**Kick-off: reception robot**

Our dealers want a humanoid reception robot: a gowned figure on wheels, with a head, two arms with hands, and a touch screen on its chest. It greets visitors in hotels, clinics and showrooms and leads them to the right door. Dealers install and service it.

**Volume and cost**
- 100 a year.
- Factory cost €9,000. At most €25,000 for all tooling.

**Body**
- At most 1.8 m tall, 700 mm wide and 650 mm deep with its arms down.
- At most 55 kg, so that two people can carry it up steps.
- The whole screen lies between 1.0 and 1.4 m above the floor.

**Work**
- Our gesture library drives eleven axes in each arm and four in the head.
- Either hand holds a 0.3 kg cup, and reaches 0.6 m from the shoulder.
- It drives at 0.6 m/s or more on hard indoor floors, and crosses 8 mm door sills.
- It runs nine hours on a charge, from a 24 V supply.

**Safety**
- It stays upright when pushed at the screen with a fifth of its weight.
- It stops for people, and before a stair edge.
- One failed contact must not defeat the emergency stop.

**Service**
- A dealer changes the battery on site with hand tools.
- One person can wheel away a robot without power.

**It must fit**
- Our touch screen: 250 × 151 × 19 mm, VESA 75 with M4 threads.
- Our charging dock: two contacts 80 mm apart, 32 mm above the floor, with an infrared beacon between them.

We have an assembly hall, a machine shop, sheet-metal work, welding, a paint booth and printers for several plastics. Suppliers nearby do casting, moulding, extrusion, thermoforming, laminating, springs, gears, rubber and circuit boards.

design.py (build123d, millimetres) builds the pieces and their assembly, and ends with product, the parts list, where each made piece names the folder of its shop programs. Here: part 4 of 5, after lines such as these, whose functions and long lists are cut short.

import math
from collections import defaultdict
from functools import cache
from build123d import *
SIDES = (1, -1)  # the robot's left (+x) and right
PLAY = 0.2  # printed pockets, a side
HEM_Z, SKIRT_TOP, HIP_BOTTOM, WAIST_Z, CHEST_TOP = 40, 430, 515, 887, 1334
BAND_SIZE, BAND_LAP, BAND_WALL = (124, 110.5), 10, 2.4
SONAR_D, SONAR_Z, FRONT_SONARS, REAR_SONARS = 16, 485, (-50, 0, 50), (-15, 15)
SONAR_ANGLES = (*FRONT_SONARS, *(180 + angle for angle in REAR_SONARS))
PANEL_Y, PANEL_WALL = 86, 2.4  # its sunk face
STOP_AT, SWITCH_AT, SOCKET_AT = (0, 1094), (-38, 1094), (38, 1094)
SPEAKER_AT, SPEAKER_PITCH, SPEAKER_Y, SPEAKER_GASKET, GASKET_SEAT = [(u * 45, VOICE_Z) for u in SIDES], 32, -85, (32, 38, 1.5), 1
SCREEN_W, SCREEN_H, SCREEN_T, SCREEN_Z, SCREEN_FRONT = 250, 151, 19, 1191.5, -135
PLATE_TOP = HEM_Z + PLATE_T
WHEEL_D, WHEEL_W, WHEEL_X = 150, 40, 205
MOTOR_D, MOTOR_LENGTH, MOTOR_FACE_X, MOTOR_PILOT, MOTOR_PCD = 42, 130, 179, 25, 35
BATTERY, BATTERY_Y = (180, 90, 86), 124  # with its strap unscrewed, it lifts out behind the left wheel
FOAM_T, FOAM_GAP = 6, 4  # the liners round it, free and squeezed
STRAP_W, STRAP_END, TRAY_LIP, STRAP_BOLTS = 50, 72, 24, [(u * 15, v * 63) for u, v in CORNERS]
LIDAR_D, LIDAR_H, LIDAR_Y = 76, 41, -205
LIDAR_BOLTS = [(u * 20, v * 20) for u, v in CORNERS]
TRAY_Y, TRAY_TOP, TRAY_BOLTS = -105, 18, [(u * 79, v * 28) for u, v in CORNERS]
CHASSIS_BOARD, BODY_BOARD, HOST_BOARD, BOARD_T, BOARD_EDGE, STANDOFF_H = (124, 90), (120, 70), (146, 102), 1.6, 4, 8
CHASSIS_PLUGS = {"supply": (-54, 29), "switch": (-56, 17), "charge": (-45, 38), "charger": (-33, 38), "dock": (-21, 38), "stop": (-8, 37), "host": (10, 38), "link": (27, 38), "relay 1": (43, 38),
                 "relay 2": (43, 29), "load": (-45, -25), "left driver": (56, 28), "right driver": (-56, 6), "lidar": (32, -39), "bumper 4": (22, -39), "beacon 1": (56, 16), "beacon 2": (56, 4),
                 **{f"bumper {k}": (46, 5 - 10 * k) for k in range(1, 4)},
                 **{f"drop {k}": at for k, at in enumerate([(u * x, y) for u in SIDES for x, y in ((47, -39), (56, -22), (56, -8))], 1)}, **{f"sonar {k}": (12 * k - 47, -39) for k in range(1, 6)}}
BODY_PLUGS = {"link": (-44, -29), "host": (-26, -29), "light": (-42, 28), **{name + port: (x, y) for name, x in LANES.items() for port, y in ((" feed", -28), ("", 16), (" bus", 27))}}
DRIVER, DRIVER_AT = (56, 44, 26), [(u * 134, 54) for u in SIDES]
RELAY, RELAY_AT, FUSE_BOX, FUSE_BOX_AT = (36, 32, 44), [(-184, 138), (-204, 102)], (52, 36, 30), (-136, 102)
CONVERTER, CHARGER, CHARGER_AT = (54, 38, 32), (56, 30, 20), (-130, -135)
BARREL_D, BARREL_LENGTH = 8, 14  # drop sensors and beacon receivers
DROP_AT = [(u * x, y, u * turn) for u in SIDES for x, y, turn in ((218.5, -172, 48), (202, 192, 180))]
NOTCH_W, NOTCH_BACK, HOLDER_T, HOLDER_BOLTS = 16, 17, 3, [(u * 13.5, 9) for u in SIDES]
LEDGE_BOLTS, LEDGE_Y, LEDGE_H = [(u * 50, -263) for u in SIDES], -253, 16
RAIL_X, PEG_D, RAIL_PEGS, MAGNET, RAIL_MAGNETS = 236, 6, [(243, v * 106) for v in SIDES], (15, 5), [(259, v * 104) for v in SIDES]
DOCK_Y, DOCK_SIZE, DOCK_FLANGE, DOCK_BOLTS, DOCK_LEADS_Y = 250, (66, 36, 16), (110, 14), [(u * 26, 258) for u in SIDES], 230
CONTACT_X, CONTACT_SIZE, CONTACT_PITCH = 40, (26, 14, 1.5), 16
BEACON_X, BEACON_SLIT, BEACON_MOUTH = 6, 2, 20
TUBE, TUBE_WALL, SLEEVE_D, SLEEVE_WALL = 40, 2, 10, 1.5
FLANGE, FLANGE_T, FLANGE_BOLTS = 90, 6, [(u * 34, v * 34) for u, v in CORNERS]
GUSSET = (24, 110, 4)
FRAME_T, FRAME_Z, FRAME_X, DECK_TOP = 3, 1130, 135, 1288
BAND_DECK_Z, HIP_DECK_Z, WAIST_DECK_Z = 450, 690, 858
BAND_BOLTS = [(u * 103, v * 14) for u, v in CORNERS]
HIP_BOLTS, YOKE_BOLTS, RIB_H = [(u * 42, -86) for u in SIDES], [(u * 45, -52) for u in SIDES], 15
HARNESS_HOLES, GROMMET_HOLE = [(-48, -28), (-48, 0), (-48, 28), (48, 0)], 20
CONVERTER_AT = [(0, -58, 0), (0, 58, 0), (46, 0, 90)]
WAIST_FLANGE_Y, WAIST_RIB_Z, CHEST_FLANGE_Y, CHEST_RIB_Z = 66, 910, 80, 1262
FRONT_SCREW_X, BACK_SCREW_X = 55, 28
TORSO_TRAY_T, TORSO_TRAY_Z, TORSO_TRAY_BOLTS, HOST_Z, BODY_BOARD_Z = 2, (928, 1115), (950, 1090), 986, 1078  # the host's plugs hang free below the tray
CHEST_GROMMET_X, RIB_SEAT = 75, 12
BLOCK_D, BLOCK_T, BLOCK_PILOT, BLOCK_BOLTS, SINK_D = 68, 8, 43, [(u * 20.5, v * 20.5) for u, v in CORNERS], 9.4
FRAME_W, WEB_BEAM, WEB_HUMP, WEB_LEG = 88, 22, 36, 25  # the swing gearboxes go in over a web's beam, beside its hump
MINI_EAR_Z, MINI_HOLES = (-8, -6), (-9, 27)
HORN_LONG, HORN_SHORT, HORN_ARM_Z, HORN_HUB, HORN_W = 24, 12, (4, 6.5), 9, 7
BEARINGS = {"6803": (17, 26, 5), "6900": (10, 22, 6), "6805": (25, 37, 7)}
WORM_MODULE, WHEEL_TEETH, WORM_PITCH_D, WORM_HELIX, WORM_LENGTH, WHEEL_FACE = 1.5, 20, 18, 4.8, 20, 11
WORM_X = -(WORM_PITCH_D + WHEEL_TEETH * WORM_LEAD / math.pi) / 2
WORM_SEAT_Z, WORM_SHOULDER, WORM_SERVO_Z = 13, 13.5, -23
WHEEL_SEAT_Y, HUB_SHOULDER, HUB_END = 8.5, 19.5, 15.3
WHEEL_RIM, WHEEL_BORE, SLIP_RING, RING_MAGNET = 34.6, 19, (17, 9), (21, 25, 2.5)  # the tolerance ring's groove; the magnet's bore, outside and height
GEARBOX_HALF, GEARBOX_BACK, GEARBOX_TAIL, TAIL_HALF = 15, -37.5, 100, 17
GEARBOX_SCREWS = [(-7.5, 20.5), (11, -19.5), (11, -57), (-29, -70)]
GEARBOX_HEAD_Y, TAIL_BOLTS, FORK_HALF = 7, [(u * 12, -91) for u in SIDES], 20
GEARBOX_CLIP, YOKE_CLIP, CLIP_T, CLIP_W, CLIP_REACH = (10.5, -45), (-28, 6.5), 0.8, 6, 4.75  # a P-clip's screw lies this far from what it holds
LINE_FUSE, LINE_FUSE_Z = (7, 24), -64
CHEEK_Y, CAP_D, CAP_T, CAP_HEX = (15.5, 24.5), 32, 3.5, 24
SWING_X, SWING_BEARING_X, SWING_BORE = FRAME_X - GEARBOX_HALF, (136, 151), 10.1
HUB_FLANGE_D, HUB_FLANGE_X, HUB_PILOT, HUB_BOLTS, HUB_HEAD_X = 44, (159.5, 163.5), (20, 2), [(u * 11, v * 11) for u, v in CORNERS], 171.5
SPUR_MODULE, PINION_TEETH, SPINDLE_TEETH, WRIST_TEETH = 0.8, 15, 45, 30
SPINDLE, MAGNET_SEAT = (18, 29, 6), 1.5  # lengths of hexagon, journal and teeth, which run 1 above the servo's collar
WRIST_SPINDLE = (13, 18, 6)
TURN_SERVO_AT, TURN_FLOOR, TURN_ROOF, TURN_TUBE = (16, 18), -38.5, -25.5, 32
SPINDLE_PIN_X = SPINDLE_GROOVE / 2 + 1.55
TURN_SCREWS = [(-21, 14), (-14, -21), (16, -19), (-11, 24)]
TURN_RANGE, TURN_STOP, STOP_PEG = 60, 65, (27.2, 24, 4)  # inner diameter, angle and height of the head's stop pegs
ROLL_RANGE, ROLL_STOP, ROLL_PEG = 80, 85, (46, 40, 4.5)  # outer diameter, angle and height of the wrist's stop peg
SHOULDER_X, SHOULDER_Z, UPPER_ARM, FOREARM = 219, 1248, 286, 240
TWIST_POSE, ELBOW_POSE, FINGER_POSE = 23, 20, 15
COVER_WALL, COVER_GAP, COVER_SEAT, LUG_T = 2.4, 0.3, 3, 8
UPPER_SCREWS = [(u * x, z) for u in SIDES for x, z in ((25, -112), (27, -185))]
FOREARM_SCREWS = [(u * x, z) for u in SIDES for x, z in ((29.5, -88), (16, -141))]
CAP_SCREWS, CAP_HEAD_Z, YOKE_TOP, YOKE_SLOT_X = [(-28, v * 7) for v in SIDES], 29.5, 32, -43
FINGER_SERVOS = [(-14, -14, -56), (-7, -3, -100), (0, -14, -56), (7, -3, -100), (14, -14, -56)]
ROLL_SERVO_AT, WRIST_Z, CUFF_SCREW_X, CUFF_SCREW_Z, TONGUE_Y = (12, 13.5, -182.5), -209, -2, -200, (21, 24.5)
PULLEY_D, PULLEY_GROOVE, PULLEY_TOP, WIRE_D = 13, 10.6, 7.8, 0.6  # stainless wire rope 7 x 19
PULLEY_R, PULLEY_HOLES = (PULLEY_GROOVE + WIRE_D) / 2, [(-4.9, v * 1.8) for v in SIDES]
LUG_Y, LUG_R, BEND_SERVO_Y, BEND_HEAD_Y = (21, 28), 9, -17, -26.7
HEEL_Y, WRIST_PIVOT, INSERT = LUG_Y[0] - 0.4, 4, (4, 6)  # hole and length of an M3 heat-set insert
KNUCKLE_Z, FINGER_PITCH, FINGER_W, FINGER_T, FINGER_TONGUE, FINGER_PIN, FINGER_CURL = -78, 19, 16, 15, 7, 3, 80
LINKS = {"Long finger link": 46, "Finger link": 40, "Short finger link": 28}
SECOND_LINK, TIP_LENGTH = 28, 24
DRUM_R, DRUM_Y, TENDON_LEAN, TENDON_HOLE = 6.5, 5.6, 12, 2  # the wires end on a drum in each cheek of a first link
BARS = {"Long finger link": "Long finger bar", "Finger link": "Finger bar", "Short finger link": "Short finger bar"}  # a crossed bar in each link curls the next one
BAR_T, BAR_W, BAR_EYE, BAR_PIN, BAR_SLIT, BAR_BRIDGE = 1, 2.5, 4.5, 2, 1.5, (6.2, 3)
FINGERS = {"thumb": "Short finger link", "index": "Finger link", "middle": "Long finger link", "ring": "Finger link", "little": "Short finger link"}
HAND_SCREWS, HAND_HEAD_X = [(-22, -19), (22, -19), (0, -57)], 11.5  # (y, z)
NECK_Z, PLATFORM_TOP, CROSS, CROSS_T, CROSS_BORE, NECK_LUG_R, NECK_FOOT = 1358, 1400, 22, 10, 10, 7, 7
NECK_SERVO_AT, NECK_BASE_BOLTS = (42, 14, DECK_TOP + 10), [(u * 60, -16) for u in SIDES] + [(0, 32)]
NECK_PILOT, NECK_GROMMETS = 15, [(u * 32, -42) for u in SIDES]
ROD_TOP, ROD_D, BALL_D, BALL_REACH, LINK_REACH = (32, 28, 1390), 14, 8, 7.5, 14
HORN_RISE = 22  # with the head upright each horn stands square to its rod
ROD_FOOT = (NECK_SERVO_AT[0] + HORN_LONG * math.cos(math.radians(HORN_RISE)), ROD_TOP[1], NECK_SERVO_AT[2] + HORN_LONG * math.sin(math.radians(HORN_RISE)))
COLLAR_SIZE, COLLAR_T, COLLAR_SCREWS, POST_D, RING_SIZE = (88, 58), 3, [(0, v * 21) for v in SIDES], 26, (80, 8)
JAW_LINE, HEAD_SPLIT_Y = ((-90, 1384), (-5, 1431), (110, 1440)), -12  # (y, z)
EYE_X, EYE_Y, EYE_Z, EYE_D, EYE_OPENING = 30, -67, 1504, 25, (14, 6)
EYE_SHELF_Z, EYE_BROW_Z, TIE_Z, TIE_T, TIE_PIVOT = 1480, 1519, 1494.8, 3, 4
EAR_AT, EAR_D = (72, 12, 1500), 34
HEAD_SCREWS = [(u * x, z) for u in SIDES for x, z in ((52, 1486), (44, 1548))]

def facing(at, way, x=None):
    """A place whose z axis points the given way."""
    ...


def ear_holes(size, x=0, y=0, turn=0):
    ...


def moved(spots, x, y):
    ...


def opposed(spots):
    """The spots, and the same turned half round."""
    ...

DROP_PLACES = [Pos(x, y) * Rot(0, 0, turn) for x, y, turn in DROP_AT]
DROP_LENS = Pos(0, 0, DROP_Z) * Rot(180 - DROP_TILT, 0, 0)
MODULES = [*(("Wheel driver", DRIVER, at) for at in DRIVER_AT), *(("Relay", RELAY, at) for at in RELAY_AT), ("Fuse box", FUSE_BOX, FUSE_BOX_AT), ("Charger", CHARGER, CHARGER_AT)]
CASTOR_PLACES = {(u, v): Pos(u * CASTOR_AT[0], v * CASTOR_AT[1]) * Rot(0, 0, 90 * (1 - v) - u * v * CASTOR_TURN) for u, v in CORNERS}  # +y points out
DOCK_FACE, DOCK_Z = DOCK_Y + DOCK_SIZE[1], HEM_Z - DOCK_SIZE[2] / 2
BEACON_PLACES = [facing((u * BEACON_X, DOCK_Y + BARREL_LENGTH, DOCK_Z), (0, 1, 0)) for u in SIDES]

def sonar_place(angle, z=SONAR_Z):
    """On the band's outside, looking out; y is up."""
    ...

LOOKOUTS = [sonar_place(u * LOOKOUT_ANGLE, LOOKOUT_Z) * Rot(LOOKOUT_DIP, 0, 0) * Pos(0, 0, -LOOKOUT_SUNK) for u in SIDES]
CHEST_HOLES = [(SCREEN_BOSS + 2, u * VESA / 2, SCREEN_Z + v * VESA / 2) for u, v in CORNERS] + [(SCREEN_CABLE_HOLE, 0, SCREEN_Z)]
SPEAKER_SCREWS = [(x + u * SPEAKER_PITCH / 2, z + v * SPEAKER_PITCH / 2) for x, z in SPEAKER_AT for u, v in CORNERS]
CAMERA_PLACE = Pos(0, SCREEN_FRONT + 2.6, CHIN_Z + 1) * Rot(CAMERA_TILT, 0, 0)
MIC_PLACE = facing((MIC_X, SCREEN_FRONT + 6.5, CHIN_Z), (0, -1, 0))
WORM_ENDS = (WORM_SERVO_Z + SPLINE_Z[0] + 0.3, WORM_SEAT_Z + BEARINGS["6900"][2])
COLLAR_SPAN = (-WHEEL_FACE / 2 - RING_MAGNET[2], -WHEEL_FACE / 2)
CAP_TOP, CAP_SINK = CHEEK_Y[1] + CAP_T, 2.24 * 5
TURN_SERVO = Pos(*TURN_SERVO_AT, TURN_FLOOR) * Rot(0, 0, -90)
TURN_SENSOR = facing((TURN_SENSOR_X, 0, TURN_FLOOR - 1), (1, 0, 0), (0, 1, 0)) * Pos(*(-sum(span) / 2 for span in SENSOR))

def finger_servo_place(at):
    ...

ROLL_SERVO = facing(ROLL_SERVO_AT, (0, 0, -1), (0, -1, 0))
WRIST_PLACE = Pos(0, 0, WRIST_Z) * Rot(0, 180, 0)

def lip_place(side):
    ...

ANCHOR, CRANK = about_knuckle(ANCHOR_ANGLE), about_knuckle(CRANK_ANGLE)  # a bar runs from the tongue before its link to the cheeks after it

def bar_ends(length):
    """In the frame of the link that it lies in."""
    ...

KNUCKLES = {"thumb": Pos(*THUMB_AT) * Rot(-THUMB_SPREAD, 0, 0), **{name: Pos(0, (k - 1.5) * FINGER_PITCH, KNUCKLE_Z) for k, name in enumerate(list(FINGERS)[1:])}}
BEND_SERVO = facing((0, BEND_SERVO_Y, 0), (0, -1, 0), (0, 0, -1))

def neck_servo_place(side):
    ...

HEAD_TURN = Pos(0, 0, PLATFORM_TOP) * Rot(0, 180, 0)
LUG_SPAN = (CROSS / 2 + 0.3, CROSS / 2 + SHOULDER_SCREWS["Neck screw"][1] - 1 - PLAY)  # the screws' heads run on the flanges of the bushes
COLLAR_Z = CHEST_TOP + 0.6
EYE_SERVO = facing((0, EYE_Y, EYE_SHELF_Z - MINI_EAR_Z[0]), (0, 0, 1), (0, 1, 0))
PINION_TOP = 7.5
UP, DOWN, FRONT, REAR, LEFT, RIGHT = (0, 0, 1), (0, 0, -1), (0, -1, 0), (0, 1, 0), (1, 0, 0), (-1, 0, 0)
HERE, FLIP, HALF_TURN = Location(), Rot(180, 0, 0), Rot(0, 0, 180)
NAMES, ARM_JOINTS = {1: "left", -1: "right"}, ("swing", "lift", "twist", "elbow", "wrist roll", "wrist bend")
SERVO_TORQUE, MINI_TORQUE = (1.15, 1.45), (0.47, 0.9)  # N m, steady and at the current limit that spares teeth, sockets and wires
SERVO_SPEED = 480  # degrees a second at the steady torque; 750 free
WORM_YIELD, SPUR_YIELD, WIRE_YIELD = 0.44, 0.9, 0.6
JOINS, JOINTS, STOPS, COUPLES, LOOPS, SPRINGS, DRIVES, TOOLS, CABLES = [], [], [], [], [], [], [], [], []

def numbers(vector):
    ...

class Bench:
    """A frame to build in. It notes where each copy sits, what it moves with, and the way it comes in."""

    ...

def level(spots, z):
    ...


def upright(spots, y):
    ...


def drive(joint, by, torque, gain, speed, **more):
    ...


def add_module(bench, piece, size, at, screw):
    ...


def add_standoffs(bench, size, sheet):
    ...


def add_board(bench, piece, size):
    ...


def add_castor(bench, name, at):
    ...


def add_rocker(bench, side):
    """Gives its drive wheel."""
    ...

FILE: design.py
def add_chassis(bench):
    plate = bench.put("Chassis plate")
    for at in CASTOR_PLACES.values():
        bench.put("Castor bridge", at, weld=plate)
    castors = [add_castor(bench, f"{NAMES[u]} {'rear ' * (v > 0)}castor", at) for (u, v), at in CASTOR_PLACES.items()]
    wheels = [add_rocker(bench, side) for side in SIDES] + castors
    for k, at in enumerate(DROP_PLACES, 1):
        holder = bench.aside(at)
        holder.there(DROP_LENS).put("Drop sensor", glue=holder.put("Sensor holder"))
        bench.take(f"drop sensor {k}", holder)
        bench.there(at).fasten("Button screw M4x12", level(HOLDER_BOLTS, PLATE_TOP + HOLDER_T))
    dock = bench.aside()
    dock_block = dock.put("Dock block")
    for u, at in zip(SIDES, BEACON_PLACES):
        dock.there(at).put("Beacon receiver", way=DOWN, glue=dock_block)
        contact = dock.there(facing((u * CONTACT_X, DOCK_FACE, DOCK_Z), REAR, LEFT))
        contact.put("Dock contact")
        contact.fasten("Tapping screw 2.9x9.5", [(v * CONTACT_PITCH / 2, 0, CONTACT_SIZE[2]) for v in SIDES])
    bench.take("dock", dock, DOWN)
    bench.fasten("Cap screw M4x20", level(DOCK_BOLTS, HEM_Z - DOCK_SIZE[2]), DOWN)
    deck = bench.there(Pos(0, 0, PLATE_TOP))
    bay = deck.there(Pos(0, BATTERY_Y, 1.5))
    bay.put("Tray liner", glue=bay.put("Battery tray", Pos(0, 0, -1.5)))
    bay.put("Battery", Pos(0, 0, FOAM_GAP), travel=120)
    strap = bay.aside()
    strap.put("Strap liner", way=DOWN, travel=120, glue=strap.put("Battery strap"))
    bay.take("battery strap", strap, UP, 120)
    bay.fasten("Cap screw M5x10", level(STRAP_BOLTS, 1.5))
    tray = deck.aside(Pos(0, TRAY_Y))
    tray.put("Board tray")
    add_standoffs(tray.there(Pos(0, 0, TRAY_TOP)), CHASSIS_BOARD, 1.5)
    add_board(tray.there(Pos(0, 0, TRAY_TOP)), "Chassis board", CHASSIS_BOARD)
    deck.take("chassis electronics", tray)
    deck.fasten("Button screw M4x8", level(moved(TRAY_BOLTS, 0, TRAY_Y), 1.5))
    for piece, size, at in MODULES:
        add_module(deck, piece, size, Pos(*at), "Button screw M4x8")
    deck.put("Lidar", Pos(0, LIDAR_Y))
    bench.fasten("Button screw M3x16", level(moved(LIDAR_BOLTS, 0, LIDAR_Y), HEM_Z), DOWN)
    return wheels


def add_grommets(bench, spots, z):
    bench.fasten("Grommet", level(spots, z + FRAME_T))


def add_column(bench):
    weldment = bench.aside()
    foot = weldment.put("Column flange", Pos(0, 0, PLATE_TOP))
    column = weldment.put("Column", weld=foot)
    for turn in range(0, 360, 90):
        gusset = weldment.there(Rot(0, 0, turn)).put("Gusset", Pos(TUBE / 2, GUSSET[2] / 2, PLATE_TOP + FLANGE_T) * Rot(90, 0, 0), LEFT, weld=column)
        JOINS.append([gusset, foot, "weld"])
    decks = (("Band deck", BAND_DECK_Z, 3), ("Hip deck", HIP_DECK_Z, 3), ("Waist deck", WAIST_DECK_Z, 4))
    for piece, z, _ in decks:
        weldment.put(piece, Pos(0, 0, z), UP, FRAME_Z - z, weld=column)
    weldment.put("Column flange", Pos(0, 0, FRAME_Z - FLANGE_T), weld=column)
    for z in TORSO_TRAY_BOLTS:
        weldment.put("Column sleeve", facing((0, 0, z), FRONT), FRONT, weld=column)
    for _, z, count in decks:
        add_grommets(weldment, HARNESS_HOLES[:count], z)
    bench.take("column", weldment, UP, 150)
    bench.fasten("Cap screw M8x16", level(FLANGE_BOLTS, PLATE_TOP + FLANGE_T), UP, 200)
    for x, y, turn in CONVERTER_AT:
        add_module(bench, "Converter", CONVERTER, Pos(x, y, HIP_DECK_Z + FRAME_T) * Rot(0, 0, turn), "Button screw M4x12")
        bench.fasten("Lock nut M4", level(ear_holes(CONVERTER, x, y, turn), HIP_DECK_Z), DOWN)


def add_gown(bench):
    group = bench.aside()
    skirt = group.put("Skirt")
    for turn in (HERE, HALF_TURN):
        group.there(turn).put("Skirt ledge", way=REAR, glue=skirt)
    group.put("Lidar hood", way=REAR, glue=skirt)
    for turn in (HERE, HALF_TURN):
        group.there(turn).put("End bumper", way=REAR, glue=skirt)
    bench.take("skirt", group, UP, FRAME_Z)
    bench.fasten("Tapping screw 3.9x19", level(opposed(LEDGE_BOLTS), HEM_Z), DOWN)
    for side, turn in zip(SIDES, (HERE, HALF_TURN)):
        group = bench.aside(turn)
        panel = group.put("Side panel")
        rail = group.put("Panel rail", way=RIGHT, glue=panel)
        group.put("Side bumper", way=LEFT, glue=panel)
        for x, y in RAIL_MAGNETS:
            group.put("Panel magnet", Pos(x, y, PLATE_TOP), DOWN, glue=rail, magnet="Chassis plate-1")
        bench.take(f"{NAMES[side]} side panel", group, UP, 200)
    group = bench.aside()
    front = group.put("Band front")
    for lens in LOOKOUTS:
        group.there(lens).put("Drop sensor", way=DOWN, travel=20, glue=front)
    bench.take("front band", group)
    bench.detour((0, 0, 25), (0, -160, 0))
    rear = bench.put("Band rear", HALF_TURN, travel=FRAME_Z - SKIRT_TOP + 2 * BAND_LAP)
    bench.fasten("Cap screw M3x10", level(BAND_BOLTS, BAND_DECK_Z + FRAME_T + 7))
    for angle in SONAR_ANGLES:
        bench.there(sonar_place(angle)).put("Sonar", press=front if angle in FRONT_SONARS else rear)  # it grips by the soft ribs of its collar
    for shell, rib, bolts, z in (("Hip shell", "Hip rib", HIP_BOLTS, HIP_DECK_Z), ("Hip yoke", "Yoke rib", YOKE_BOLTS, WAIST_DECK_Z)):
        for end, turn in (("front", HERE), ("rear", HALF_TURN)):
            group = bench.aside(turn)
            group.put(rib, way=REAR, travel=150, glue=group.put(shell))
            bench.there(turn).take(f"{end} {shell.lower()}", group, FRONT, 160)
        bench.fasten("Tapping screw 3.9x13", level(opposed(bolts), z + FRAME_T))


TORSO_TRAY = facing((0, -TUBE / 2, 0), FRONT, LEFT)


def add_electronics(bench):
    boards = (("Host", HOST_BOARD, Pos(0, HOST_Z, TORSO_TRAY_T)), ("Body board", BODY_BOARD, Pos(0, BODY_BOARD_Z, TORSO_TRAY_T)))
    tray, front = bench.aside(TORSO_TRAY), bench.there(TORSO_TRAY)
    tray.put("Torso tray")
    for _, size, at in boards:
        add_standoffs(tray.there(at), size, TORSO_TRAY_T)
    front.take("torso tray", tray)
    front.fasten("Button screw M6x50", [(0, z, TORSO_TRAY_T) for z in TORSO_TRAY_BOLTS])
    front.fasten("Lock nut M6", [(0, z, -TUBE) for z in TORSO_TRAY_BOLTS], DOWN)
    for piece, size, at in boards:
        add_board(front.there(at), piece, size)


def worm_gearbox(bench, joint, wheel_body, sense, pose=0, spindle=None, housing="Gearbox", shaft="Joint shaft"):
    """Builds a gearbox on its own bench, packed with synthetic worm gear grease. The wheel turns sense times the joint about y; spindle is what the tail closes on."""
    worm_body, width = f"{joint} worm", BEARINGS["6803"][2]
    case = bench.put(f"{housing} case")
    bench.put("Angle sensor", HALF_TURN, REAR, glue=case)
    gears = bench.aside()
    hub = gears.there(Rot(0, pose, 0) * Rot(-90, 0, 0), wheel_body)
    shaft = hub.put(shaft)
    wheel = hub.put("Worm wheel", press=hub.put("Tolerance ring", press=shaft))  # an arm that is forced slips here, and the magnet on the shaft still tells its angle
    hub.put("Ring magnet", Pos(0, 0, COLLAR_SPAN[0] - PLAY), DOWN, glue=shaft)
    rings = [hub.bearing("6803", Pos(0, 0, z), way, wheel_body, bench.body) for z, way in ((WHEEL_SEAT_Y, UP), (-WHEEL_SEAT_Y - width, DOWN))]
    screw = gears.aside(Pos(WORM_X, 0, 0))
    turn = Rot(0, 0, -WHEEL_TEETH * pose)
    worm = screw.there(turn, worm_body).put("Worm")
    for z, way in ((WORM_SEAT_Z, UP), (-WORM_SEAT_Z - BEARINGS["6900"][2], DOWN)):
        JOINS.append([screw.bearing("6900", Pos(0, 0, z), way, worm_body, bench.body)[0], worm, "press"])
    servo = screw.servo("Servo", Pos(0, 0, WORM_SERVO_Z), Pos(0, 0, WORM_SERVO_Z) * turn, worm_body, DOWN)
    gears.take(f"{joint} worm", screw, RIGHT)
    bench.take(f"{joint} gears", gears, REAR, 40)
    bench.put("Worm shim", Pos(WORM_X, 0, WORM_ENDS[1]), REAR)  # picked by feeler gauge, to leave under 0.1 of end play
    if spindle:
        bench.take(f"{joint} tail", spindle, REAR)
    for (inner, outer), half in zip(rings, (bench.put(f"{housing} lid", way=REAR), case)):
        JOINS.extend([[inner, shaft, "press"], [outer, half, "glue"]])
    bench.fasten("Tapping screw 2.9x16", upright(GEARBOX_SCREWS, GEARBOX_HEAD_Y), REAR)
    bench.hinge(worm_body, bench.body, UP, at=(WORM_X, 0, 0))
    COUPLES.append({"follows": worm_body, "drive": joint, "ratio": -WHEEL_TEETH * sense, "between": [worm, wheel]})
    drive(joint, servo, SERVO_TORQUE, WHEEL_TEETH * WORM_YIELD, SERVO_SPEED / WHEEL_TEETH)
    return hub.at


def tail_bolts(bench, screw, head_y, nut_y):
    bench.fasten(screw, upright(TAIL_BOLTS, head_y), (0, head_y, 0))
    bench.fasten("Lock nut M4", upright(TAIL_BOLTS, nut_y), (0, nut_y, 0), 28)


def add_joint_caps(bench, fork):
    """The bench lies on the wheel's shaft. The hexagons are bedded in the bearings' retaining compound."""
    for end in (HERE, FLIP):
        bench.there(end).put("Joint cap", glue=fork)
        bench.there(end).fasten("Countersunk screw M5x25", [(0, 0, CAP_TOP)])


def meshed(gear, servo, teeth):
    """Where a pinion sits on its servo, so that its teeth lie in the gaps of the gear."""
    at = (gear.inverse() * servo).position
    angle = math.degrees(math.atan2(at.Y, at.X))
    return gear * Pos(at) * Rot(0, 0, angle + 180 + (angle * teeth + 180) / PINION_TEETH)


def add_on_spline(bench, piece, top):
    """The bench lies on a servo's output."""
    name = bench.put(piece)
    bench.fasten("Button screw M3x6", [(0, 0, top)])
    return name


def add_spindle(bench, piece, lengths, housing, housing_body):
    """The bench lies on the spindle, and its housing is there. With the gear's face on the anvil, one bearing is pressed on before the spindle goes in, and the other after."""
    width, group = BEARINGS["6803"][2], bench.aside()
    spindle = group.put(piece)
    rings = [group.bearing("6803", Pos(0, 0, -lengths[1]), UP, bench.body, housing_body)]
    bench.take(f"{housing_body} spindle", group, DOWN, 60)
    rings.append(bench.bearing("6803", Pos(0, 0, -1 - width), UP, bench.body, housing_body))
    for inner, outer in rings:
        JOINS.extend([[inner, spindle, "press"], [outer, housing, "glue"]])
    return spindle


def turn_stage(bench, joint, on, pose, housing, carrier, speed):
    """Housing and carrier turn about a standing spindle, which the bench lies on."""
    turning, pinion_body = bench.there(Rot(0, 0, pose), joint), f"{joint} pinion"
    housing = turning.put(housing)
    spindle = add_spindle(bench.there(HERE, on), "Spindle", SPINDLE, housing, joint)
    bench.there(HERE, on).put("Ring magnet", Pos(0, 0, MAGNET_SEAT - RING_MAGNET[2] - SPINDLE[1] - 1 - SPINDLE[2]), DOWN, glue=spindle)
    lower = turning.aside()
    frame = lower.put(*carrier)
    lower.put("Angle sensor", TURN_SENSOR, glue=frame)
    output = meshed(Rot(0, 0, -pose), TURN_SERVO, SPINDLE_TEETH)
    servo = lower.servo("Servo", TURN_SERVO, output, pinion_body, UP)
    pinion = add_on_spline(lower.there(output, pinion_body), "Pinion", PINION_TOP)
    turning.take(f"{joint} servo", lower, DOWN)
    turning.fasten("Tapping screw 2.9x22", level(TURN_SCREWS, TURN_ROOF), UP)
    bench.hinge(joint, on, UP, [-TURN_RANGE - pose, TURN_RANGE - pose])
    turning.hinge(pinion_body, joint, UP, at=TURN_SERVO.position)
    COUPLES.append({"follows": pinion_body, "drive": joint, "ratio": SPINDLE_TEETH / PINION_TEETH, "between": [pinion, spindle]})
    drive(joint, servo, SERVO_TORQUE, SPINDLE_TEETH / PINION_TEETH * SPUR_YIELD, speed)
    return housing, frame


def add_mini_servo(bench, at, output_at, output_body):
    """Drops it into its window, and screws its ears down."""
    seat = bench.there(at)
    servo = seat.servo("Mini servo", HERE, at.inverse() * output_at, output_body, UP)
    seat.fasten("Tapping screw 2.2x6.5", [(x, 0, MINI_EAR_Z[1]) for x in MINI_HOLES])
    return servo


def finger_frames(side, finger):
    """The three knuckles of a finger, in the hand's frame."""
    root = KNUCKLES[finger] if side > 0 else Pos(-2 * KNUCKLES[finger].position.X, 0, 0) * KNUCKLES[finger] * HALF_TURN
    frames = []
    for length in (0, LINKS[FINGERS[finger]], SECOND_LINK):
        root = root * Pos(0, 0, -length) * Rot(0, FINGER_POSE, 0)
        frames.append(root)
    return frames


def finger_joints(side, finger):
    return [f"{NAMES[side]} {finger}{part}" for part in ("", " second knuckle", " third knuckle")]


def add_cross_pin(bench, d, length, at, way, seat, travel=20):
    """Pressed in along y, to the middle of a knuckle."""
    bench.put(f"Pin {d}x{length}", facing(at - Vector(0, length / 2, 0), REAR), way, travel, press=seat)


def add_bar(link, piece, length, on, anchor, way):
    """Pins a bar to the tongue before its link; the bench lies on that link."""
    start, end = bar_ends(length)
    body = f"{link.body} bar"
    link.there(HERE, body).put(piece, facing(start, REAR, end - start), DOWN, 20)
    add_cross_pin(link.there(HERE, on), BAR_PIN, 6, start, way, anchor, FINGER_PITCH / 2)
    link.detour(Vector(way) * FINGER_PITCH / 2, (30, 0, 0))
    link.hinge(body, on, REAR, at=start)


def add_finger(bench, side, finger, way):
    """Its first bar is there. The pins come from the side that is still free."""
    first, joints = FINGERS[finger], finger_joints(side, finger)
    links = [bench.there(frame, joint) for frame, joint in zip(finger_frames(side, finger), joints)]
    before = links[0].put(first, way=DOWN, travel=70)
    links[0].hinge(joints[0], bench.body, REAR, [-FINGER_POSE, FINGER_CURL - FINGER_POSE])
    add_bar(links[1], "Short finger bar", SECOND_LINK, joints[0], before, way)
    for link, on, piece in zip(links[1:], joints, ("Second finger link", "Fingertip")):
        name = link.put(piece, way=DOWN, travel=50)
        add_cross_pin(link.there(HERE, on), FINGER_PIN, 14, Vector(), way, before)
        add_cross_pin(link, BAR_PIN, 14, CRANK, way, name)
        link.hinge(link.body, on, REAR)
        LOOPS.append({"between": [f"{on} bar", link.body], "at": link.point(*CRANK), "axis": link.way(REAR)})
        before = name


def build_hand(bench, side):
    arm, hand = NAMES[side], bench.body
    palm = bench.put(f"{arm.title()} palm")
    free = {finger: (0, side * v, 0) for finger, v in (("middle", 1), ("ring", 1), ("index", -1), ("little", 1), ("thumb", 1))}
    for finger, way in free.items():
        first = FINGERS[finger]
        add_bar(bench.there(finger_frames(side, finger)[0], f"{arm} {finger}"), BARS[first], LINKS[first], hand, palm, way)
    for finger, way in free.items():
        add_finger(bench, side, finger, way)
    add_cross_pin(bench.there(finger_frames(side, "thumb")[0]), FINGER_PIN, 14, Vector(), free["thumb"], palm)
    for v in SIDES:  # each carries two fingers
        bench.put("Pin 3x35", facing((0, v * (FINGER_PITCH - FINGER_W) / 2, KNUCKLE_Z), (0, v, 0)), (0, v, 0), 50, press=palm)
    bench.put("Insert", facing((0, HEEL_Y, 0), REAR), REAR, press=palm)
    output = BEND_SERVO * HALF_TURN
    servo = bench.servo("Mini servo", BEND_SERVO, output, f"{arm} wrist roll", (side, 0, 0))
    bench.there(output, f"{arm} wrist roll").put("Short horn")
    bench.put(f"{arm.title()} hand back", way=(side, 0, 0))
    bench.fasten("Tapping screw 2.9x13", [(side * HAND_HEAD_X, y, z) for y, z in HAND_SCREWS], (side, 0, 0))
    drive(hand, servo, MINI_TORQUE, 1, 60)
    TOOLS.append({"on": palm, "at": bench.point(-side * 35, 0, KNUCKLE_Z), "payload_kg": 0.3})


def build_forearm(bench, side):
    arm, pose = NAMES[side], -side * TWIST_POSE
    roll, bend, pinion_body = f"{arm} wrist roll", f"{arm} wrist bend", f"{arm} wrist pinion"
    turn = Rot(0, 0, pose)
    output = meshed(turn * WRIST_PLACE, ROLL_SERVO, WRIST_TEETH)
    servo = add_mini_servo(bench, ROLL_SERVO, output, pinion_body)
    pinion = add_on_spline(bench.there(output, pinion_body), "Pinion", PINION_TOP)
    for finger, at in zip(FINGERS, FINGER_SERVOS):
        at, body = finger_servo_place(at), f"{arm} {finger} pulley"
        by = add_mini_servo(bench, at, at, body)
        pulley = bench.there(at, body)
        pulley.put("Pulley")
        pulley.put("Wire washer", Pos(0, 0, PULLEY_TOP))
        pulley.fasten("Button screw M3x8", [(0, 0, PULLEY_TOP + 0.8)])
        bench.there(at).hinge(body, bench.body, UP)
        drive(f"{arm} {finger}", by, MINI_TORQUE, WIRE_YIELD * DRUM_R / PULLEY_R, 120)
    wrist = bench.aside()
    cuff = wrist.put("Wrist cuff")
    spindle = add_spindle(wrist.there(turn * WRIST_PLACE, roll), "Wrist spindle", WRIST_SPINDLE, cuff, bench.body)
    fork = wrist.there(turn * Pos(0, 0, -FOREARM), roll)
    fork_name = fork.put("Wrist fork", way=DOWN)
    wrist.there(turn * WRIST_PLACE, roll).put("Spring pin 3x20", spindle_pin(WRIST_SPINDLE), REAR, 40, press=fork_name)
    hand = fork.aside(HERE, bend)
    build_hand(hand, side)
    fork.take(f"{arm} hand", hand, DOWN)
    fork.fasten("Button screw M3x8", [(0, BEND_HEAD_Y, 0)], FRONT)
    fork.there(HERE, bend).fasten("Shoulder screw", [(0, HEEL_Y, 0)], REAR)
    bench.take(f"{arm} wrist", wrist, DOWN)
    for v in SIDES:
        bench.fasten("Tapping screw 2.9x9.5", [(CUFF_SCREW_X, v * TONGUE_Y[1], CUFF_SCREW_Z)], (0, v, 0))
    bench.hinge(roll, bench.body, UP, [-ROLL_RANGE - pose, ROLL_RANGE - pose], at=(0, 0, WRIST_Z))
    bench.hinge(pinion_body, bench.body, UP, at=ROLL_SERVO_AT)
    fork.hinge(bend, roll, (0, side, 0), [-25, 25])
    COUPLES.append({"follows": pinion_body, "drive": roll, "ratio": -WRIST_TEETH / PINION_TEETH, "between": [pinion, spindle]})
    drive(roll, servo, MINI_TORQUE, WRIST_TEETH / PINION_TEETH * SPUR_YIELD, 120)
    COUPLES.extend({"follows": f"{arm} {finger} pulley", "drive": f"{arm} {finger}", "ratio": -round(DRUM_R / PULLEY_R, 2), "cable": True} for finger in FINGERS)


def spindle_pin(lengths):
    return facing((SPINDLE_PIN_X, -10, lengths[0] / 2), REAR)


def add_covers(bench, front, rear, spots, split=0):
    bench.put(front, way=FRONT, travel=100)
    name = bench.put(rear, way=REAR, travel=100)
    bench.fasten("Tapping screw 2.9x19", upright(spots, split + LUG_T / 2 + COVER_SEAT), REAR)
    return name


def add_clip(bench, piece, at, y, toward, holds=None):
    """On a face across y; toward points from its loop to its screw. holds is a piece and its place."""
    place, group = facing((at[0], y, at[1]), (0, y, 0), toward), bench.aside()
    if holds:
        group.put(*holds, clamp=group.put(piece, place))
        bench.there(place).take(f"{bench.body} {piece.lower()}", group)
    else:
        bench.there(place).put(piece)
    bench.there(place).fasten("Tapping screw 2.9x9.5", [(0, 0, 2 * CLIP_T)])


def clipped(d, side, z):
    """A point on the middle line of what a gearbox's clip holds."""
    return GEARBOX_CLIP[0] - CLIP_REACH - d / 2, side * (GEARBOX_HALF + CLIP_T + d / 2), z


def shoulder_frame(side):
    """At the shoulder's centre, +x away from the chest."""
    return Pos(side * SHOULDER_X, 0, SHOULDER_Z) * (HERE if side > 0 else HALF_TURN)


def upper_arm_frame(side):
    return Pos(side * SHOULDER_X, 0, SHOULDER_Z) * Rot(0, 0, side * TWIST_POSE)


def forearm_frame(side):
    return upper_arm_frame(side) * Pos(0, 0, -UPPER_ARM) * Rot(-ELBOW_POSE, 0, 0)


SWING_GEARBOX = Pos(SWING_X - SHOULDER_X, 0, 0) * Rot(0, 0, -90)
ELBOW_GEARBOX = facing((0, 0, -UPPER_ARM), DOWN, FRONT)


def add_shoulder(bench, side):
    """The swing drive in the chest frame, and the yoke that it turns."""
    swing = f"{NAMES[side]} swing"
    bench.hinge(swing, "chassis", RIGHT, [-30, 120], at=shoulder_frame(side).position)
    shoulder = bench.there(shoulder_frame(side))
    axis = shoulder.there(facing((-SHOULDER_X, 0, 0), LEFT, REAR))
    cartridge = axis.aside()
    block_name = cartridge.put("Bearing block", Pos(0, 0, FRAME_X + FRAME_T))
    rings = [cartridge.bearing("6805", Pos(0, 0, x), way, swing, "chassis") for x, way in zip(SWING_BEARING_X, (DOWN, UP))]
    axis.take(f"{swing} bearings", cartridge, UP, 60)
    axis.fasten("Countersunk screw M4x10", level(BLOCK_BOLTS, FRAME_X + (SINK_D - 2.24 * 4) / 2), DOWN)
    gearbox = shoulder.aside(SWING_GEARBOX)
    worm_gearbox(gearbox, swing, swing, -side, shaft="Swing shaft")
    shoulder.take(f"{swing} gearbox", gearbox)
    bench.detour((-side * 45, 0, 0), (0, 0, 10.5), (0, 130, 0))
    tail_bolts(shoulder.there(SWING_GEARBOX), "Cap screw M4x40", GEARBOX_HALF + FRAME_T, -GEARBOX_HALF)
    group = shoulder.aside(HERE, swing)
    yoke = group.put("Yoke")
    flange = Bench(axis.at, swing, group.steps)
    hub = flange.put("Yoke hub", Pos(0, 0, SWING_X), DOWN, glue=yoke)
    flange.fasten("Cap screw M4x12", level(HUB_BOLTS, HUB_HEAD_X), UP, 100)
    group.put("Shoulder cap")
    group.fasten("Tapping screw 2.9x9.5", level(CAP_SCREWS, CAP_HEAD_Z), DOWN)
    shoulder.take(f"{swing} yoke", group, LEFT)
    axis.there(HERE, swing).fasten("Draw screw", [(0, 0, SWING_X - HUB_END)], DOWN)
    for inner, outer in rings:
        JOINS.extend([[inner, hub, "glue"], [outer, block_name, "press"]])


def add_arm(bench, side):
    arm = NAMES[side]
    swing, lift, twist, elbow = (f"{arm} {joint}" for joint in ("swing", "lift", "twist", "elbow"))
    shoulder, upper, lower = bench.there(shoulder_frame(side), swing), bench.there(upper_arm_frame(side), twist), bench.there(forearm_frame(side), elbow)
    shoulder.hinge(lift, swing, FRONT, [0, 60])
    stage = bench.aside(Pos(side * SHOULDER_X, 0, SHOULDER_Z - GEARBOX_TAIL), lift)
    turn_stage(stage, twist, lift, side * TWIST_POSE, "Turn housing", ("Arm frame", Pos(0, 0, GEARBOX_TAIL)), 45)
    gearbox = shoulder.aside(HERE, lift)
    hub = worm_gearbox(gearbox, lift, swing, 1, spindle=stage)
    tail_bolts(gearbox, "Cap screw M4x35", GEARBOX_HALF, -GEARBOX_HALF)
    shoulder.take(f"{lift} gearbox", gearbox, DOWN)
    add_joint_caps(bench.there(hub, swing), f"Yoke-{SIDES.index(side) + 1}")
    add_clip(shoulder, "Cable clip", YOKE_CLIP, side * CHEEK_Y[1], UP)
    add_clip(shoulder.there(HERE, lift), "Cable clip", GEARBOX_CLIP, side * GEARBOX_HALF, LEFT)
    upper.hinge(elbow, twist, RIGHT, [-ELBOW_POSE, 85 - ELBOW_POSE], at=ELBOW_GEARBOX.position)
    gearbox = upper.aside(ELBOW_GEARBOX)
    hub = worm_gearbox(gearbox, elbow, elbow, 1, ELBOW_POSE, housing="Elbow gearbox")
    upper.take(f"{elbow} gearbox", gearbox, DOWN)
    tail_bolts(upper.there(ELBOW_GEARBOX), "Cap screw M4x45", FORK_HALF, -FORK_HALF)
    add_clip(upper.there(ELBOW_GEARBOX), "Fuse clip", GEARBOX_CLIP, -side * GEARBOX_HALF, LEFT, ("Forearm fuse", Pos(clipped(LINE_FUSE[0], -side, LINE_FUSE_Z))))
    forearm = lower.aside()
    frame = forearm.put("Forearm frame")
    build_forearm(forearm, side)
    lower.take(f"{arm} forearm", forearm, DOWN)
    add_joint_caps(bench.there(hub, elbow), frame)
    add_covers(lower, f"{arm.title()} forearm front", f"{arm.title()} forearm rear", FOREARM_SCREWS)
    lower.put(f"{arm.title()} elbow lip", lip_place(side), FRONT, glue=f"{arm.title()} forearm front-1")
    add_covers(upper, f"{arm.title()} upper arm front", f"{arm.title()} upper arm rear", UPPER_SCREWS)


def add_chest_frame(bench):
    group = bench.aside()
    frame = group.put("Chest frame")
    for turn in (HERE, HALF_TURN):
        group.there(turn).put("Chest web", facing((0, -FRAME_W / 2, FRAME_Z), FRONT, LEFT), FRONT, weld=frame)
    group.put("Neck deck", weld=frame)
    add_grommets(group, [(u * CHEST_GROMMET_X, 0) for u in SIDES], FRAME_Z)
    add_grommets(group, NECK_GROMMETS, DECK_TOP - FRAME_T)
    for side in SIDES:
        add_shoulder(group, side)
    bench.take("chest frame", group)
    bench.fasten("Cap screw M8x20", level(FLANGE_BOLTS, FRAME_Z - FLANGE_T), DOWN)
    bench.fasten("Lock nut M8", level(FLANGE_BOLTS, FRAME_Z + FRAME_T))


def add_neck_bushes(bench, ways, lugs):
    for way in ways:
        bench.there(Pos(0, 0, NECK_Z)).put("Neck bush", facing(Vector(way) * LUG_SPAN[1], way), way, press=lugs)

def build_head(bench):
    yaw = "head yaw"
    stage = bench.there(HEAD_TURN)
    housing, frame = turn_stage(stage, yaw, bench.body, 0, "Yaw housing", ("Head frame", HEAD_TURN.inverse()), 60)
    head = bench.there(HERE, yaw)
    head.put("Head bowl", way=DOWN, glue=housing)
    horn_at = EYE_SERVO
    servo = add_mini_servo(head, EYE_SERVO, horn_at, "eyes")
    add_on_spline(head.there(horn_at, "eyes"), "Long horn", HORN_ARM_Z[1])
    head.hinge("eyes", yaw, UP, [-15, 15], at=EYE_SERVO.position)
    drive("eyes", servo, MINI_TORQUE, 0.9, 120)
    lever_y, eyes = EYE_Y + HORN_LONG, {}
    for side in SIDES:
        body, x = f"{NAMES[side]} eye", side * EYE_X
        eye = head.there(HERE, body)
        eyes[side] = eye.put("Eye", Pos(x, EYE_Y, EYE_Z), FRONT)
        eye.put("Pin 3x14", Pos(x, EYE_Y, EYE_SHELF_Z - 6), DOWN, glue=eyes[side])
        eye.put("Pin 3x14", Pos(x, EYE_Y, EYE_BROW_Z + 5 - 14), UP, glue=eyes[side])
        head.hinge(body, yaw, UP, at=(x, EYE_Y, EYE_Z))
        LOOPS.append({"between": ["tie bar", body], "at": head.point(x, lever_y, TIE_Z), "axis": list(UP)})
    head.there(HERE, "tie bar").put("Tie bar", Pos(0, lever_y, TIE_Z), LEFT, 100)
    head.there(EYE_SERVO, "eyes").fasten("Shoulder screw", [(HORN_LONG, 0, HORN_ARM_Z[1])])
    for side in SIDES:
        head.there(HERE, f"{NAMES[side]} eye").put("Pin 3x10", Pos(side * EYE_X, lever_y, TIE_Z + TIE_T / 2 - 5), travel=12, glue=eyes[side])
    head.hinge("tie bar", "eyes", UP, at=(0, lever_y, TIE_Z))
    platform = bench.put("Neck platform", way=DOWN)
    add_neck_bushes(bench, (FRONT, REAR), platform)
    stage.put("Spring pin 3x20", spindle_pin(SPINDLE), FRONT, press=platform)
    bench.step([bench.copy("Insert", facing((u * ROD_TOP[0], ROD_TOP[1] - BALL_REACH, ROD_TOP[2]), REAR)) for u in SIDES], REAR)
    JOINS.extend([f"Insert-{k}", platform, "press"] for k in (1, 2))  # they are melted in, and hold by their knurl


def add_neck_rod(bench, side):
    name, horn = f"{NAMES[side]} neck rod", f"{NAMES[side]} neck horn"
    foot, top = (Vector(side * x, y, z) for x, y, z in (ROD_FOOT, ROD_TOP))
    along = (top - foot).normalized()
    group = bench.aside(HERE, name)
    group.put("Neck rod", facing(foot + along * LINK_REACH, along))
    for at, way, body in ((foot, -along, horn), (top, along, "neck roll")):
        group.step([group.copy("Ball link", facing(at, way, Vector(REAR).cross(way))), group.copy("Ball stud", facing(at, REAR), body)], way)
    bench.take(name, group, REAR)
    JOINTS.append({"name": name, "type": "ball", "on": horn, "moves": name, "at": numbers(foot), "axis": numbers(along)})
    LOOPS.append({"between": [name, "neck roll"], "at": numbers(top), "type": "ball"})


def add_neck(bench):
    group, servos = bench.aside(), []
    base = group.put("Neck base")
    for side in SIDES:
        at, horn = neck_servo_place(side), f"{NAMES[side]} neck horn"
        output = at * HALF_TURN * Rot(0, 0, -side * HORN_RISE)
        servos.append(group.servo("Servo", at, output, horn, DOWN))
        add_on_spline(group.there(output, horn), "Long horn", HORN_ARM_Z[1])
        group.there(at).hinge(horn, "chassis", UP)
    bench.take("neck base", group)
    bench.fasten("Cap screw M4x16", level(NECK_BASE_BOLTS, DECK_TOP + NECK_FOOT))
    bench.fasten("Lock nut M4", level(NECK_BASE_BOLTS, DECK_TOP - FRAME_T), DOWN)
    collar = bench.put("Collar")
    bench.fasten("Tapping screw 2.9x9.5", level(COLLAR_SCREWS, COLLAR_Z + COLLAR_T))
    for piece in ("Light ring", "Neck ring"):
        bench.put(piece, Pos(0, 0, COLLAR_Z + COLLAR_T), glue=collar)
    centre = bench.there(Pos(0, 0, NECK_Z), "neck pitch")
    centre.hinge("neck pitch", "chassis", LEFT, [-20, 20])
    centre.hinge("neck roll", "neck pitch", REAR, [-15, 15])
    add_neck_bushes(bench, (LEFT, RIGHT), base)
    centre.put("Neck cross")
    for way in (LEFT, RIGHT):
        centre.fasten("Neck screw", [Vector(way) * CROSS / 2], way)
    head = bench.aside(HERE, "neck roll")
    build_head(head)
    bench.take("head", head)
    for way in (FRONT, REAR):
        centre.fasten("Neck screw", [Vector(way) * CROSS / 2], way)
    for side in SIDES:
        add_neck_rod(bench, side)
    bench.put("Nape guard", way=REAR, glue=collar)
    drive("neck pitch", servos[0], SERVO_TORQUE, 2.1, 40, **{"with": "neck roll"})
    drive("neck roll", servos[1], SERVO_TORQUE, 3.2, 60, **{"with": "neck pitch"})
    shell = bench.there(HERE, "head yaw")
    skull = add_covers(shell, "Face", "Skull", HEAD_SCREWS, HEAD_SPLIT_Y)
    for u in SIDES:
        shell.put("Ear", facing((u * EAR_AT[0], *EAR_AT[1:]), (u, 0, 0)), (u, 0, 0), glue=skull)


def panel_place(at):
    """On the outside of the service panel, as it is drawn."""
    return facing((at[0], -PANEL_Y, at[1]), FRONT, LEFT)


def ribbed(bench, piece):
    group = bench.aside()
    shell = group.put(piece)
    for rib in ("Waist rib", "Chest rib"):
        group.put(rib, way=REAR, travel=120, glue=shell)
    return group, shell


def add_torso(bench):
    ribs = ((WAIST_FLANGE_Y, WAIST_RIB_Z), (CHEST_FLANGE_Y, CHEST_RIB_Z))
    group, shell = ribbed(bench, "Chest shell")
    group.put("Speaker baffle", way=REAR, travel=120, glue=shell)
    for x, z in SPEAKER_AT:
        group.put("Speaker gasket", facing((x, SPEAKER_Y - GASKET_SEAT, z), REAR), REAR)
        group.put("Speaker", facing((x, SPEAKER_Y + 1.5, z), FRONT, LEFT), REAR)
    group.fasten("Tapping screw 2.2x6.5", upright(SPEAKER_SCREWS, SPEAKER_Y + 1.5), REAR)
    bench.take("chest", group, FRONT, 160)
    bench.fasten("Tapping screw 3.9x13", [(u * FRONT_SCREW_X, FRAME_T - y, z) for y, z in ribs for u in SIDES], REAR)
    group = bench.aside()
    housing = group.put("Screen housing")
    group.there(CAMERA_PLACE).put("Camera", FLIP, UP, glue=housing)
    group.there(MIC_PLACE).put("Microphone", HERE, DOWN, glue=housing)
    group.put("Screen", facing((0, SCREEN_FRONT + SCREEN_T, SCREEN_Z), FRONT, LEFT), FRONT)
    bench.take("screen", group, FRONT)
    bench.fasten("Cap screw M4x45", [(x, FRAME_T - CHEST_FLANGE_Y, z) for _, x, z in CHEST_HOLES[:4]], REAR)
    behind = bench.there(HALF_TURN)
    group, shell = ribbed(behind, "Back shell")
    panel = group.put("Service panel", way=REAR, travel=120, glue=shell)
    stop, socket = group.there(panel_place(STOP_AT)), group.there(panel_place(SOCKET_AT))
    stop.step([stop.copy("Stop button body"), stop.copy("Stop button head")])
    stop.put("Stop button nut", Pos(0, 0, -PANEL_WALL - 6), DOWN)
    stop.put("Stop button contacts", way=DOWN)
    group.there(panel_place(SWITCH_AT)).put("Main switch", snap=panel)
    socket.put("Charging socket")
    socket.put("Socket nut", Pos(0, 0, -PANEL_WALL - 4.3), DOWN)
    behind.take("back", group, FRONT, 160)
    bench.fasten("Cap screw M3x16", [(u * BACK_SCREW_X, y + RIB_SEAT, z) for y, z in ribs for u in SIDES], REAR)


def build():
    """Gives the order of assembly, and the wheels."""
    bench = Bench()
    wheels = add_chassis(bench)
    add_column(bench)
    add_gown(bench)
    add_chest_frame(bench)
    add_electronics(bench)
    add_neck(bench)
    for side in SIDES:
        add_arm(bench, side)
    add_torso(bench)
    return bench.steps, wheels


# ---------------------------------------------------------------- cables and finger wires

TRUNK_D, BUS_D = 3.5, 2.5  # ETFE cores: 2 x 1.3 mm2 and a data core between the large servos, 2 x 0.5 mm2 and a data core between the mini servos
# A bus lead comes crimped and tested, with the housing off one end. Its three 2.5 mm contacts are threaded through the joint's bore and clicked into it; an extractor frees them again.
SIGNAL_D, LOOP_D, POWER_D, LINER_D = 2.5, 3.5, 5, 1.6  # signal leads and loops have cores of 0.33 mm2 at most, for the JST plugs; power leads have 2.5 mm2


def cable(d, *legs, finish="black rubber"):
    """Each leg is a bench and points in its frame. The cable runs smoothly through them, and straight between two that lie along an axis."""
    bodies, given, spots = zip(*[(bench.body, point, Vector(bench.point(*point))) for bench, *points in legs for point in points])
    weights = [1000 if sum(u != v for u, v in zip(a, b)) == 1 else 1 for a, b in zip(given, given[1:])]
    runs = [(b - a) * weight for a, b, weight in zip(spots, spots[1:], weights)]
    ways = [(a + b).normalized() for a, b in zip(runs[:1] + runs, runs + runs[-1:])]
    CABLES.append({"d": d, "finish": finish, "through": [[body, numbers(spot), numbers(way)] for body, spot, way in zip(bodies, spots, ways)]})


def chassis_plug(name, rise=18):
    """A point over a plug, and the plug."""
    x, y = CHASSIS_PLUGS[name]
    top = PLATE_TOP + TRAY_TOP + STANDOFF_H + BOARD_T
    return (x, TRAY_Y + y, top + rise), (x, TRAY_Y + y, top)


BOARD_FACE = -TUBE / 2 - TORSO_TRAY_T - STANDOFF_H - BOARD_T


def body_plug(name):
    x, z = BODY_PLUGS[name]
    return (x, BOARD_FACE - 12, BODY_BOARD_Z + z), (x, BOARD_FACE, BODY_BOARD_Z + z)


def host_plug(x, aside=0):
    """A loop under the host's edge, and its socket."""
    y, z = BOARD_FACE - 5, HOST_Z - HOST_BOARD[1] / 2
    return (x + aside, y - 23, z + 10), (x + aside, y - 22, z - 20), (x + aside / 2, y - 11, z - 34), (x, y, z - 20), (x, y, z)


def terminal(at, size, along, floor=PLATE_TOP, rise=14):
    """A point over a boxed module's socket, and the socket."""
    x, y = (at[0], at[1] + along) if at[2:] == (90,) else (at[0] + along, at[1])
    return (x, y, floor + size[2] + rise), (x, y, floor + size[2] - 4)


def riser(hole, dx, dy, top):
    """Straight up beside the column, through the grommets."""
    return [(HARNESS_HOLES[hole][0] + dx, HARNESS_HOLES[hole][1] + dy, z) for z in (230, BAND_DECK_Z, top - 40, top)]


def wire_base(fixed):
    boxes = ((FUSE_BOX_AT, FUSE_BOX), *((at, RELAY) for at in RELAY_AT), (CHARGER_AT, CHARGER))
    fuse, first_relay, relay, charger = (lambda along, at=at, size=size: terminal(at, size, along) for at, size in boxes)
    run = lambda d, *points: cable(d, (fixed, *points))
    pack = lambda x: [(x, BATTERY_Y - 37, PLATE_TOP + 1.5 + FOAM_GAP + BATTERY[2] + z) for z in (-8, 6)]
    from_rear = lambda k: [(-60, 204, 104 + 3 * k), (-104, 172, 112 + 3 * k), (-105, 60, 116 + 3 * k), (-84, -20, 120 + 3 * k)]  # round the battery, clear of the right motor
    run(POWER_D, *pack(-65), (-86, 92, 168), (-114, 100, 146), *fuse(17))
    run(POWER_D, *fuse(-17)[::-1], (-156, 108, 118), (-166, 126, 128), *first_relay(9))
    run(POWER_D, *first_relay(-9)[::-1], (-202, 120, 125), *relay(-10.5))
    run(LOOP_D, *fuse(10)[::-1], (-122, 80, 118), (-98, -16, 120), (-76, -66, 116), *chassis_plug("supply"))
    run(LOOP_D, *chassis_plug("charger")[::-1], (-50, -84, 116), (-96, -122, 104), *charger(18))
    run(LOOP_D, *charger(-18)[::-1], (-148, -110, 108), (-146, -20, 126), (-136, 78, 122), *fuse(3))
    run(SIGNAL_D, *pack(-58), (-70, 66, 164), (-106, -30, 138), (-126, -116, 106), *charger(0))  # the pack's thermistor
    run(LOOP_D, *relay(11)[::-1], (-172, 100, 126), (-150, 101, 114), *fuse(-10))  # the precharge
    run(LOOP_D, *fuse(-4)[::-1], (-134, 80, 126), (-102, -20, 128), (-62, -112, 118), *chassis_plug("load"))
    for side, at in zip(SIDES, DRIVER_AT):
        feed = [(-182, 82, 136), (-100, 52, 158), (0, 58, 154), (126, 56, 124)] if side > 0 else [(-186, 86, 126), (-160, 62, 116)]
        run(POWER_D, *relay(3.5 + side * 2.5)[::-1], *feed, *terminal(at, DRIVER, side * 16))
        for d, x, along in ((POWER_D, 88, 0), (SIGNAL_D, 72, -8)):  # motor and brake
            cable(d, (fixed.there(HERE, f"{NAMES[side]} rocker"), (side * x, MOTOR_D / 2, WHEEL_D / 2), (side * x, 34, 80)),
                  (fixed, (side * (x + 8), 48, 100), (side * (118 + along), 53, 110), *terminal(at, DRIVER, side * along)))
        run(SIGNAL_D, *terminal(at, DRIVER, -side * 16)[::-1], (side * 110, 26, 112), (side * 80, -62, 112), *chassis_plug(f"{NAMES[side]} driver"))
    for k, coil in enumerate((first_relay(0), relay(-7)), 1):  # coil and mirror contact
        run(LOOP_D, *coil[::-1], (coil[0][0] + 18, coil[0][1] - 22, 138), (-104, -6, 142 + 4 * k), (-40, -56, 138 + 4 * k), (30, -58 - 8 * k, 118), *chassis_plug(f"relay {k}"))
    for k, (x, y) in enumerate(((106, 274), (-97, 278), (-106, 274)), 1):  # a side panel's lead has a plug that pulls apart
        under = [(x, y + 2, HEM_Z), (x, y - 1, HEM_Z - 2.5), (x - 0.02 * x, y - 7, HEM_Z - 1), (x - 0.03 * x, y - 11, HEM_Z + 12), (x - 0.04 * x, y - 14, 72), (0.8 * x, y - 34, 96)]
        run(SIGNAL_D, *under, *from_rear(4 + k), (20, -84 - 8 * k, 130), *chassis_plug(f"bumper {k}"))
    run(SIGNAL_D, (97, -280, HEM_Z), (97, -277, HEM_Z - 2.5), (95, -271, HEM_Z - 1), (94, -267, HEM_Z + 12), (93, -266, 72), (78, -244, 96), (48, -204, 106), (24, -170, 106),
        *chassis_plug("bumper 4"))  # the front one's, past the lidar
    run(SIGNAL_D, (34, LIDAR_Y + 17, 58), (40, -174, 66), (39, -160, 98), (35, -150, 103), *chassis_plug("lidar"))
    for k, at, (x, y, _) in zip((2, 3, 5, 6), DROP_PLACES, DROP_AT):
        u = math.copysign(1, x)
        if y > 0:
            way = [(u * 194, 168, 76), (u * 160, 186, 98), *from_rear(3 + u)[u < 0:], (u * 40 - 20, -90, 124)]
        else:
            way = [(u * 180, -146, 84), (u * 150, -146, 102), (u * 80, -132, 110)]
        cable(SIGNAL_D, (fixed.there(at * DROP_LENS), (0, 0, -BARREL_LENGTH), (0, 0, -24)), (fixed, *way, *chassis_plug(f"drop {k}")))
    for k, u, lens in zip((1, 4), SIDES, LOOKOUTS):
        cable(SIGNAL_D, (fixed.there(lens), (0, 0, -BARREL_LENGTH), (0, 0, -18)), (fixed, (u * 41, -72, 510), (u * 39, -66, 470), (u * 42, -80, 300), (u * 46, -128, 150), *chassis_plug(f"drop {k}")))
    for k, angle in enumerate(SONAR_ANGLES, 1):
        (over, plug), (x, y, _) = chassis_plug(f"sonar {k}"), sonar_place(angle).position
        way = [(angle * 1.35, -54 if angle else -74, 468)] if y < 0 else [(0.9 * x, 72, 468), (1.9 * x, 58, 420), (2.3 * x, -20, 360)]
        cable(SIGNAL_D, (fixed.there(sonar_place(angle)), (0, 0, -18), (0, 0, -20)), (fixed, *way, (over[0], -80, 300), (over[0], -128, 150), over, plug))
    for k, u in enumerate(SIDES, 1):
        rise = lambda dy: [(u * 2.5, DOCK_LEADS_Y + dy, z) for z in (HEM_Z + 2, PLATE_TOP + 14)] + [(u * 2.5 - 14, DOCK_LEADS_Y + dy - 14, 96)]
        run(1.5, (u * CONTACT_X, DOCK_FACE, DOCK_Z), (u * CONTACT_X, DOCK_Y, DOCK_Z), (u * 12, DOCK_LEADS_Y + 5, DOCK_Z), *rise(3), *from_rear(k / 2 - 1), (u - 34, -52, 122),
            *[(x + u * 1.25, y, z) for x, y, z in chassis_plug("dock")])
        run(SIGNAL_D, (u * BEACON_X, DOCK_Y, DOCK_Z), (u * BEACON_X, DOCK_Y - 12, DOCK_Z), *rise(-2), *from_rear(2 * k - 1), (30, -72 - 8 * k, 126), *chassis_plug(f"beacon {k}"))
    waist = WAIST_DECK_Z + 20
    panel = lambda at, y: [(-at[0], y - 12, at[1]), (-at[0], y, at[1])]
    for v in SIDES:
        run(SIGNAL_D, *[(x, y + v * 1.25, z) for x, y, z in chassis_plug("switch")][::-1], (-56, 2.5 * v - 40, 160), *riser(1, -3.5, 2.5 * v, waist), (v - 45, 3 * v + 7, 985), (5, 3 * v + 35, 1020), (39, 3 * v + 36, 1068),
            *panel((SWITCH_AT[0], SWITCH_AT[1] - 3.5 * v), PANEL_Y - 22))
    run(LOOP_D, *chassis_plug("charge")[::-1], (-42, -36, 160), *riser(1, 1, -4, waist), (-44, 6, 1040), (-40, 26, 1084), *panel(SOCKET_AT, PANEL_Y - 18.5))
    for v in SIDES:  # a pair of cores to each stop contact
        run(SIGNAL_D, *[(x + v * 2.5, y, z) for x, y, z in chassis_plug("stop")][::-1], (2 * v - 28, -44, 150), *riser(1, 2.5 - v, 2 + 1.5 * v, waist), (-40, 10 + 2 * v, 1030), (-38, 36, 1072 + 6 * v),
            (-24, 50, 1091 + 9 * v), (-10, 52, STOP_AT[1] + 9 * v))
    run(LOOP_D, *chassis_plug("link")[::-1], (0, -52, 150), *riser(0, 2.5, 0, waist), (-52, -50, 903), (-56, -59, 930), (-46, -58, 1030), *body_plug("link"))
    run(LOOP_D, *chassis_plug("host")[::-1], (-15, -54, 155), *riser(0, -2.5, 0, waist), *host_plug(-41)[3:])
    deck = HIP_DECK_Z + FRAME_T
    tap = lambda k, along: terminal(CONVERTER_AT[k], CONVERTER, along, deck)
    run(POWER_D, *relay(-3.5)[::-1], (-178, 84, 148), (-90, 42, 196), (-50, 29, 250), *riser(2, 0, 0, deck + 25)[1:], (-40, 40, 752), *tap(1, -18))
    run(POWER_D, *tap(1, -8)[::-1], (14, 52, 756), (40, 34, 750), *tap(2, 18))
    run(POWER_D, *tap(2, -18)[::-1], (36, -38, 752), (8, -52, 756), *tap(0, -12))
    for k, (port, dx, dy) in enumerate((("right arm feed", -2.5, -2.5), ("head feed", -2.5, 2.5), ("left arm feed", 2.5, 0))):
        x, y = HARNESS_HOLES[3][0] + dx, HARNESS_HOLES[3][1] + dy
        over, plug = body_plug(port)
        run(TRUNK_D, *tap(k, 14 * (k < 2))[::-1], *([(38, (-1) ** (k + 1) * 28, 790)] if k < 2 else []), (x, y, WAIST_DECK_Z - 15), (x, y, WAIST_DECK_Z + 10), (x + 36, y - 6, 930 + 5 * k), (x + 42, -36, 975 + 5 * k), (over[0] + 14, -60, 1026), over, plug)
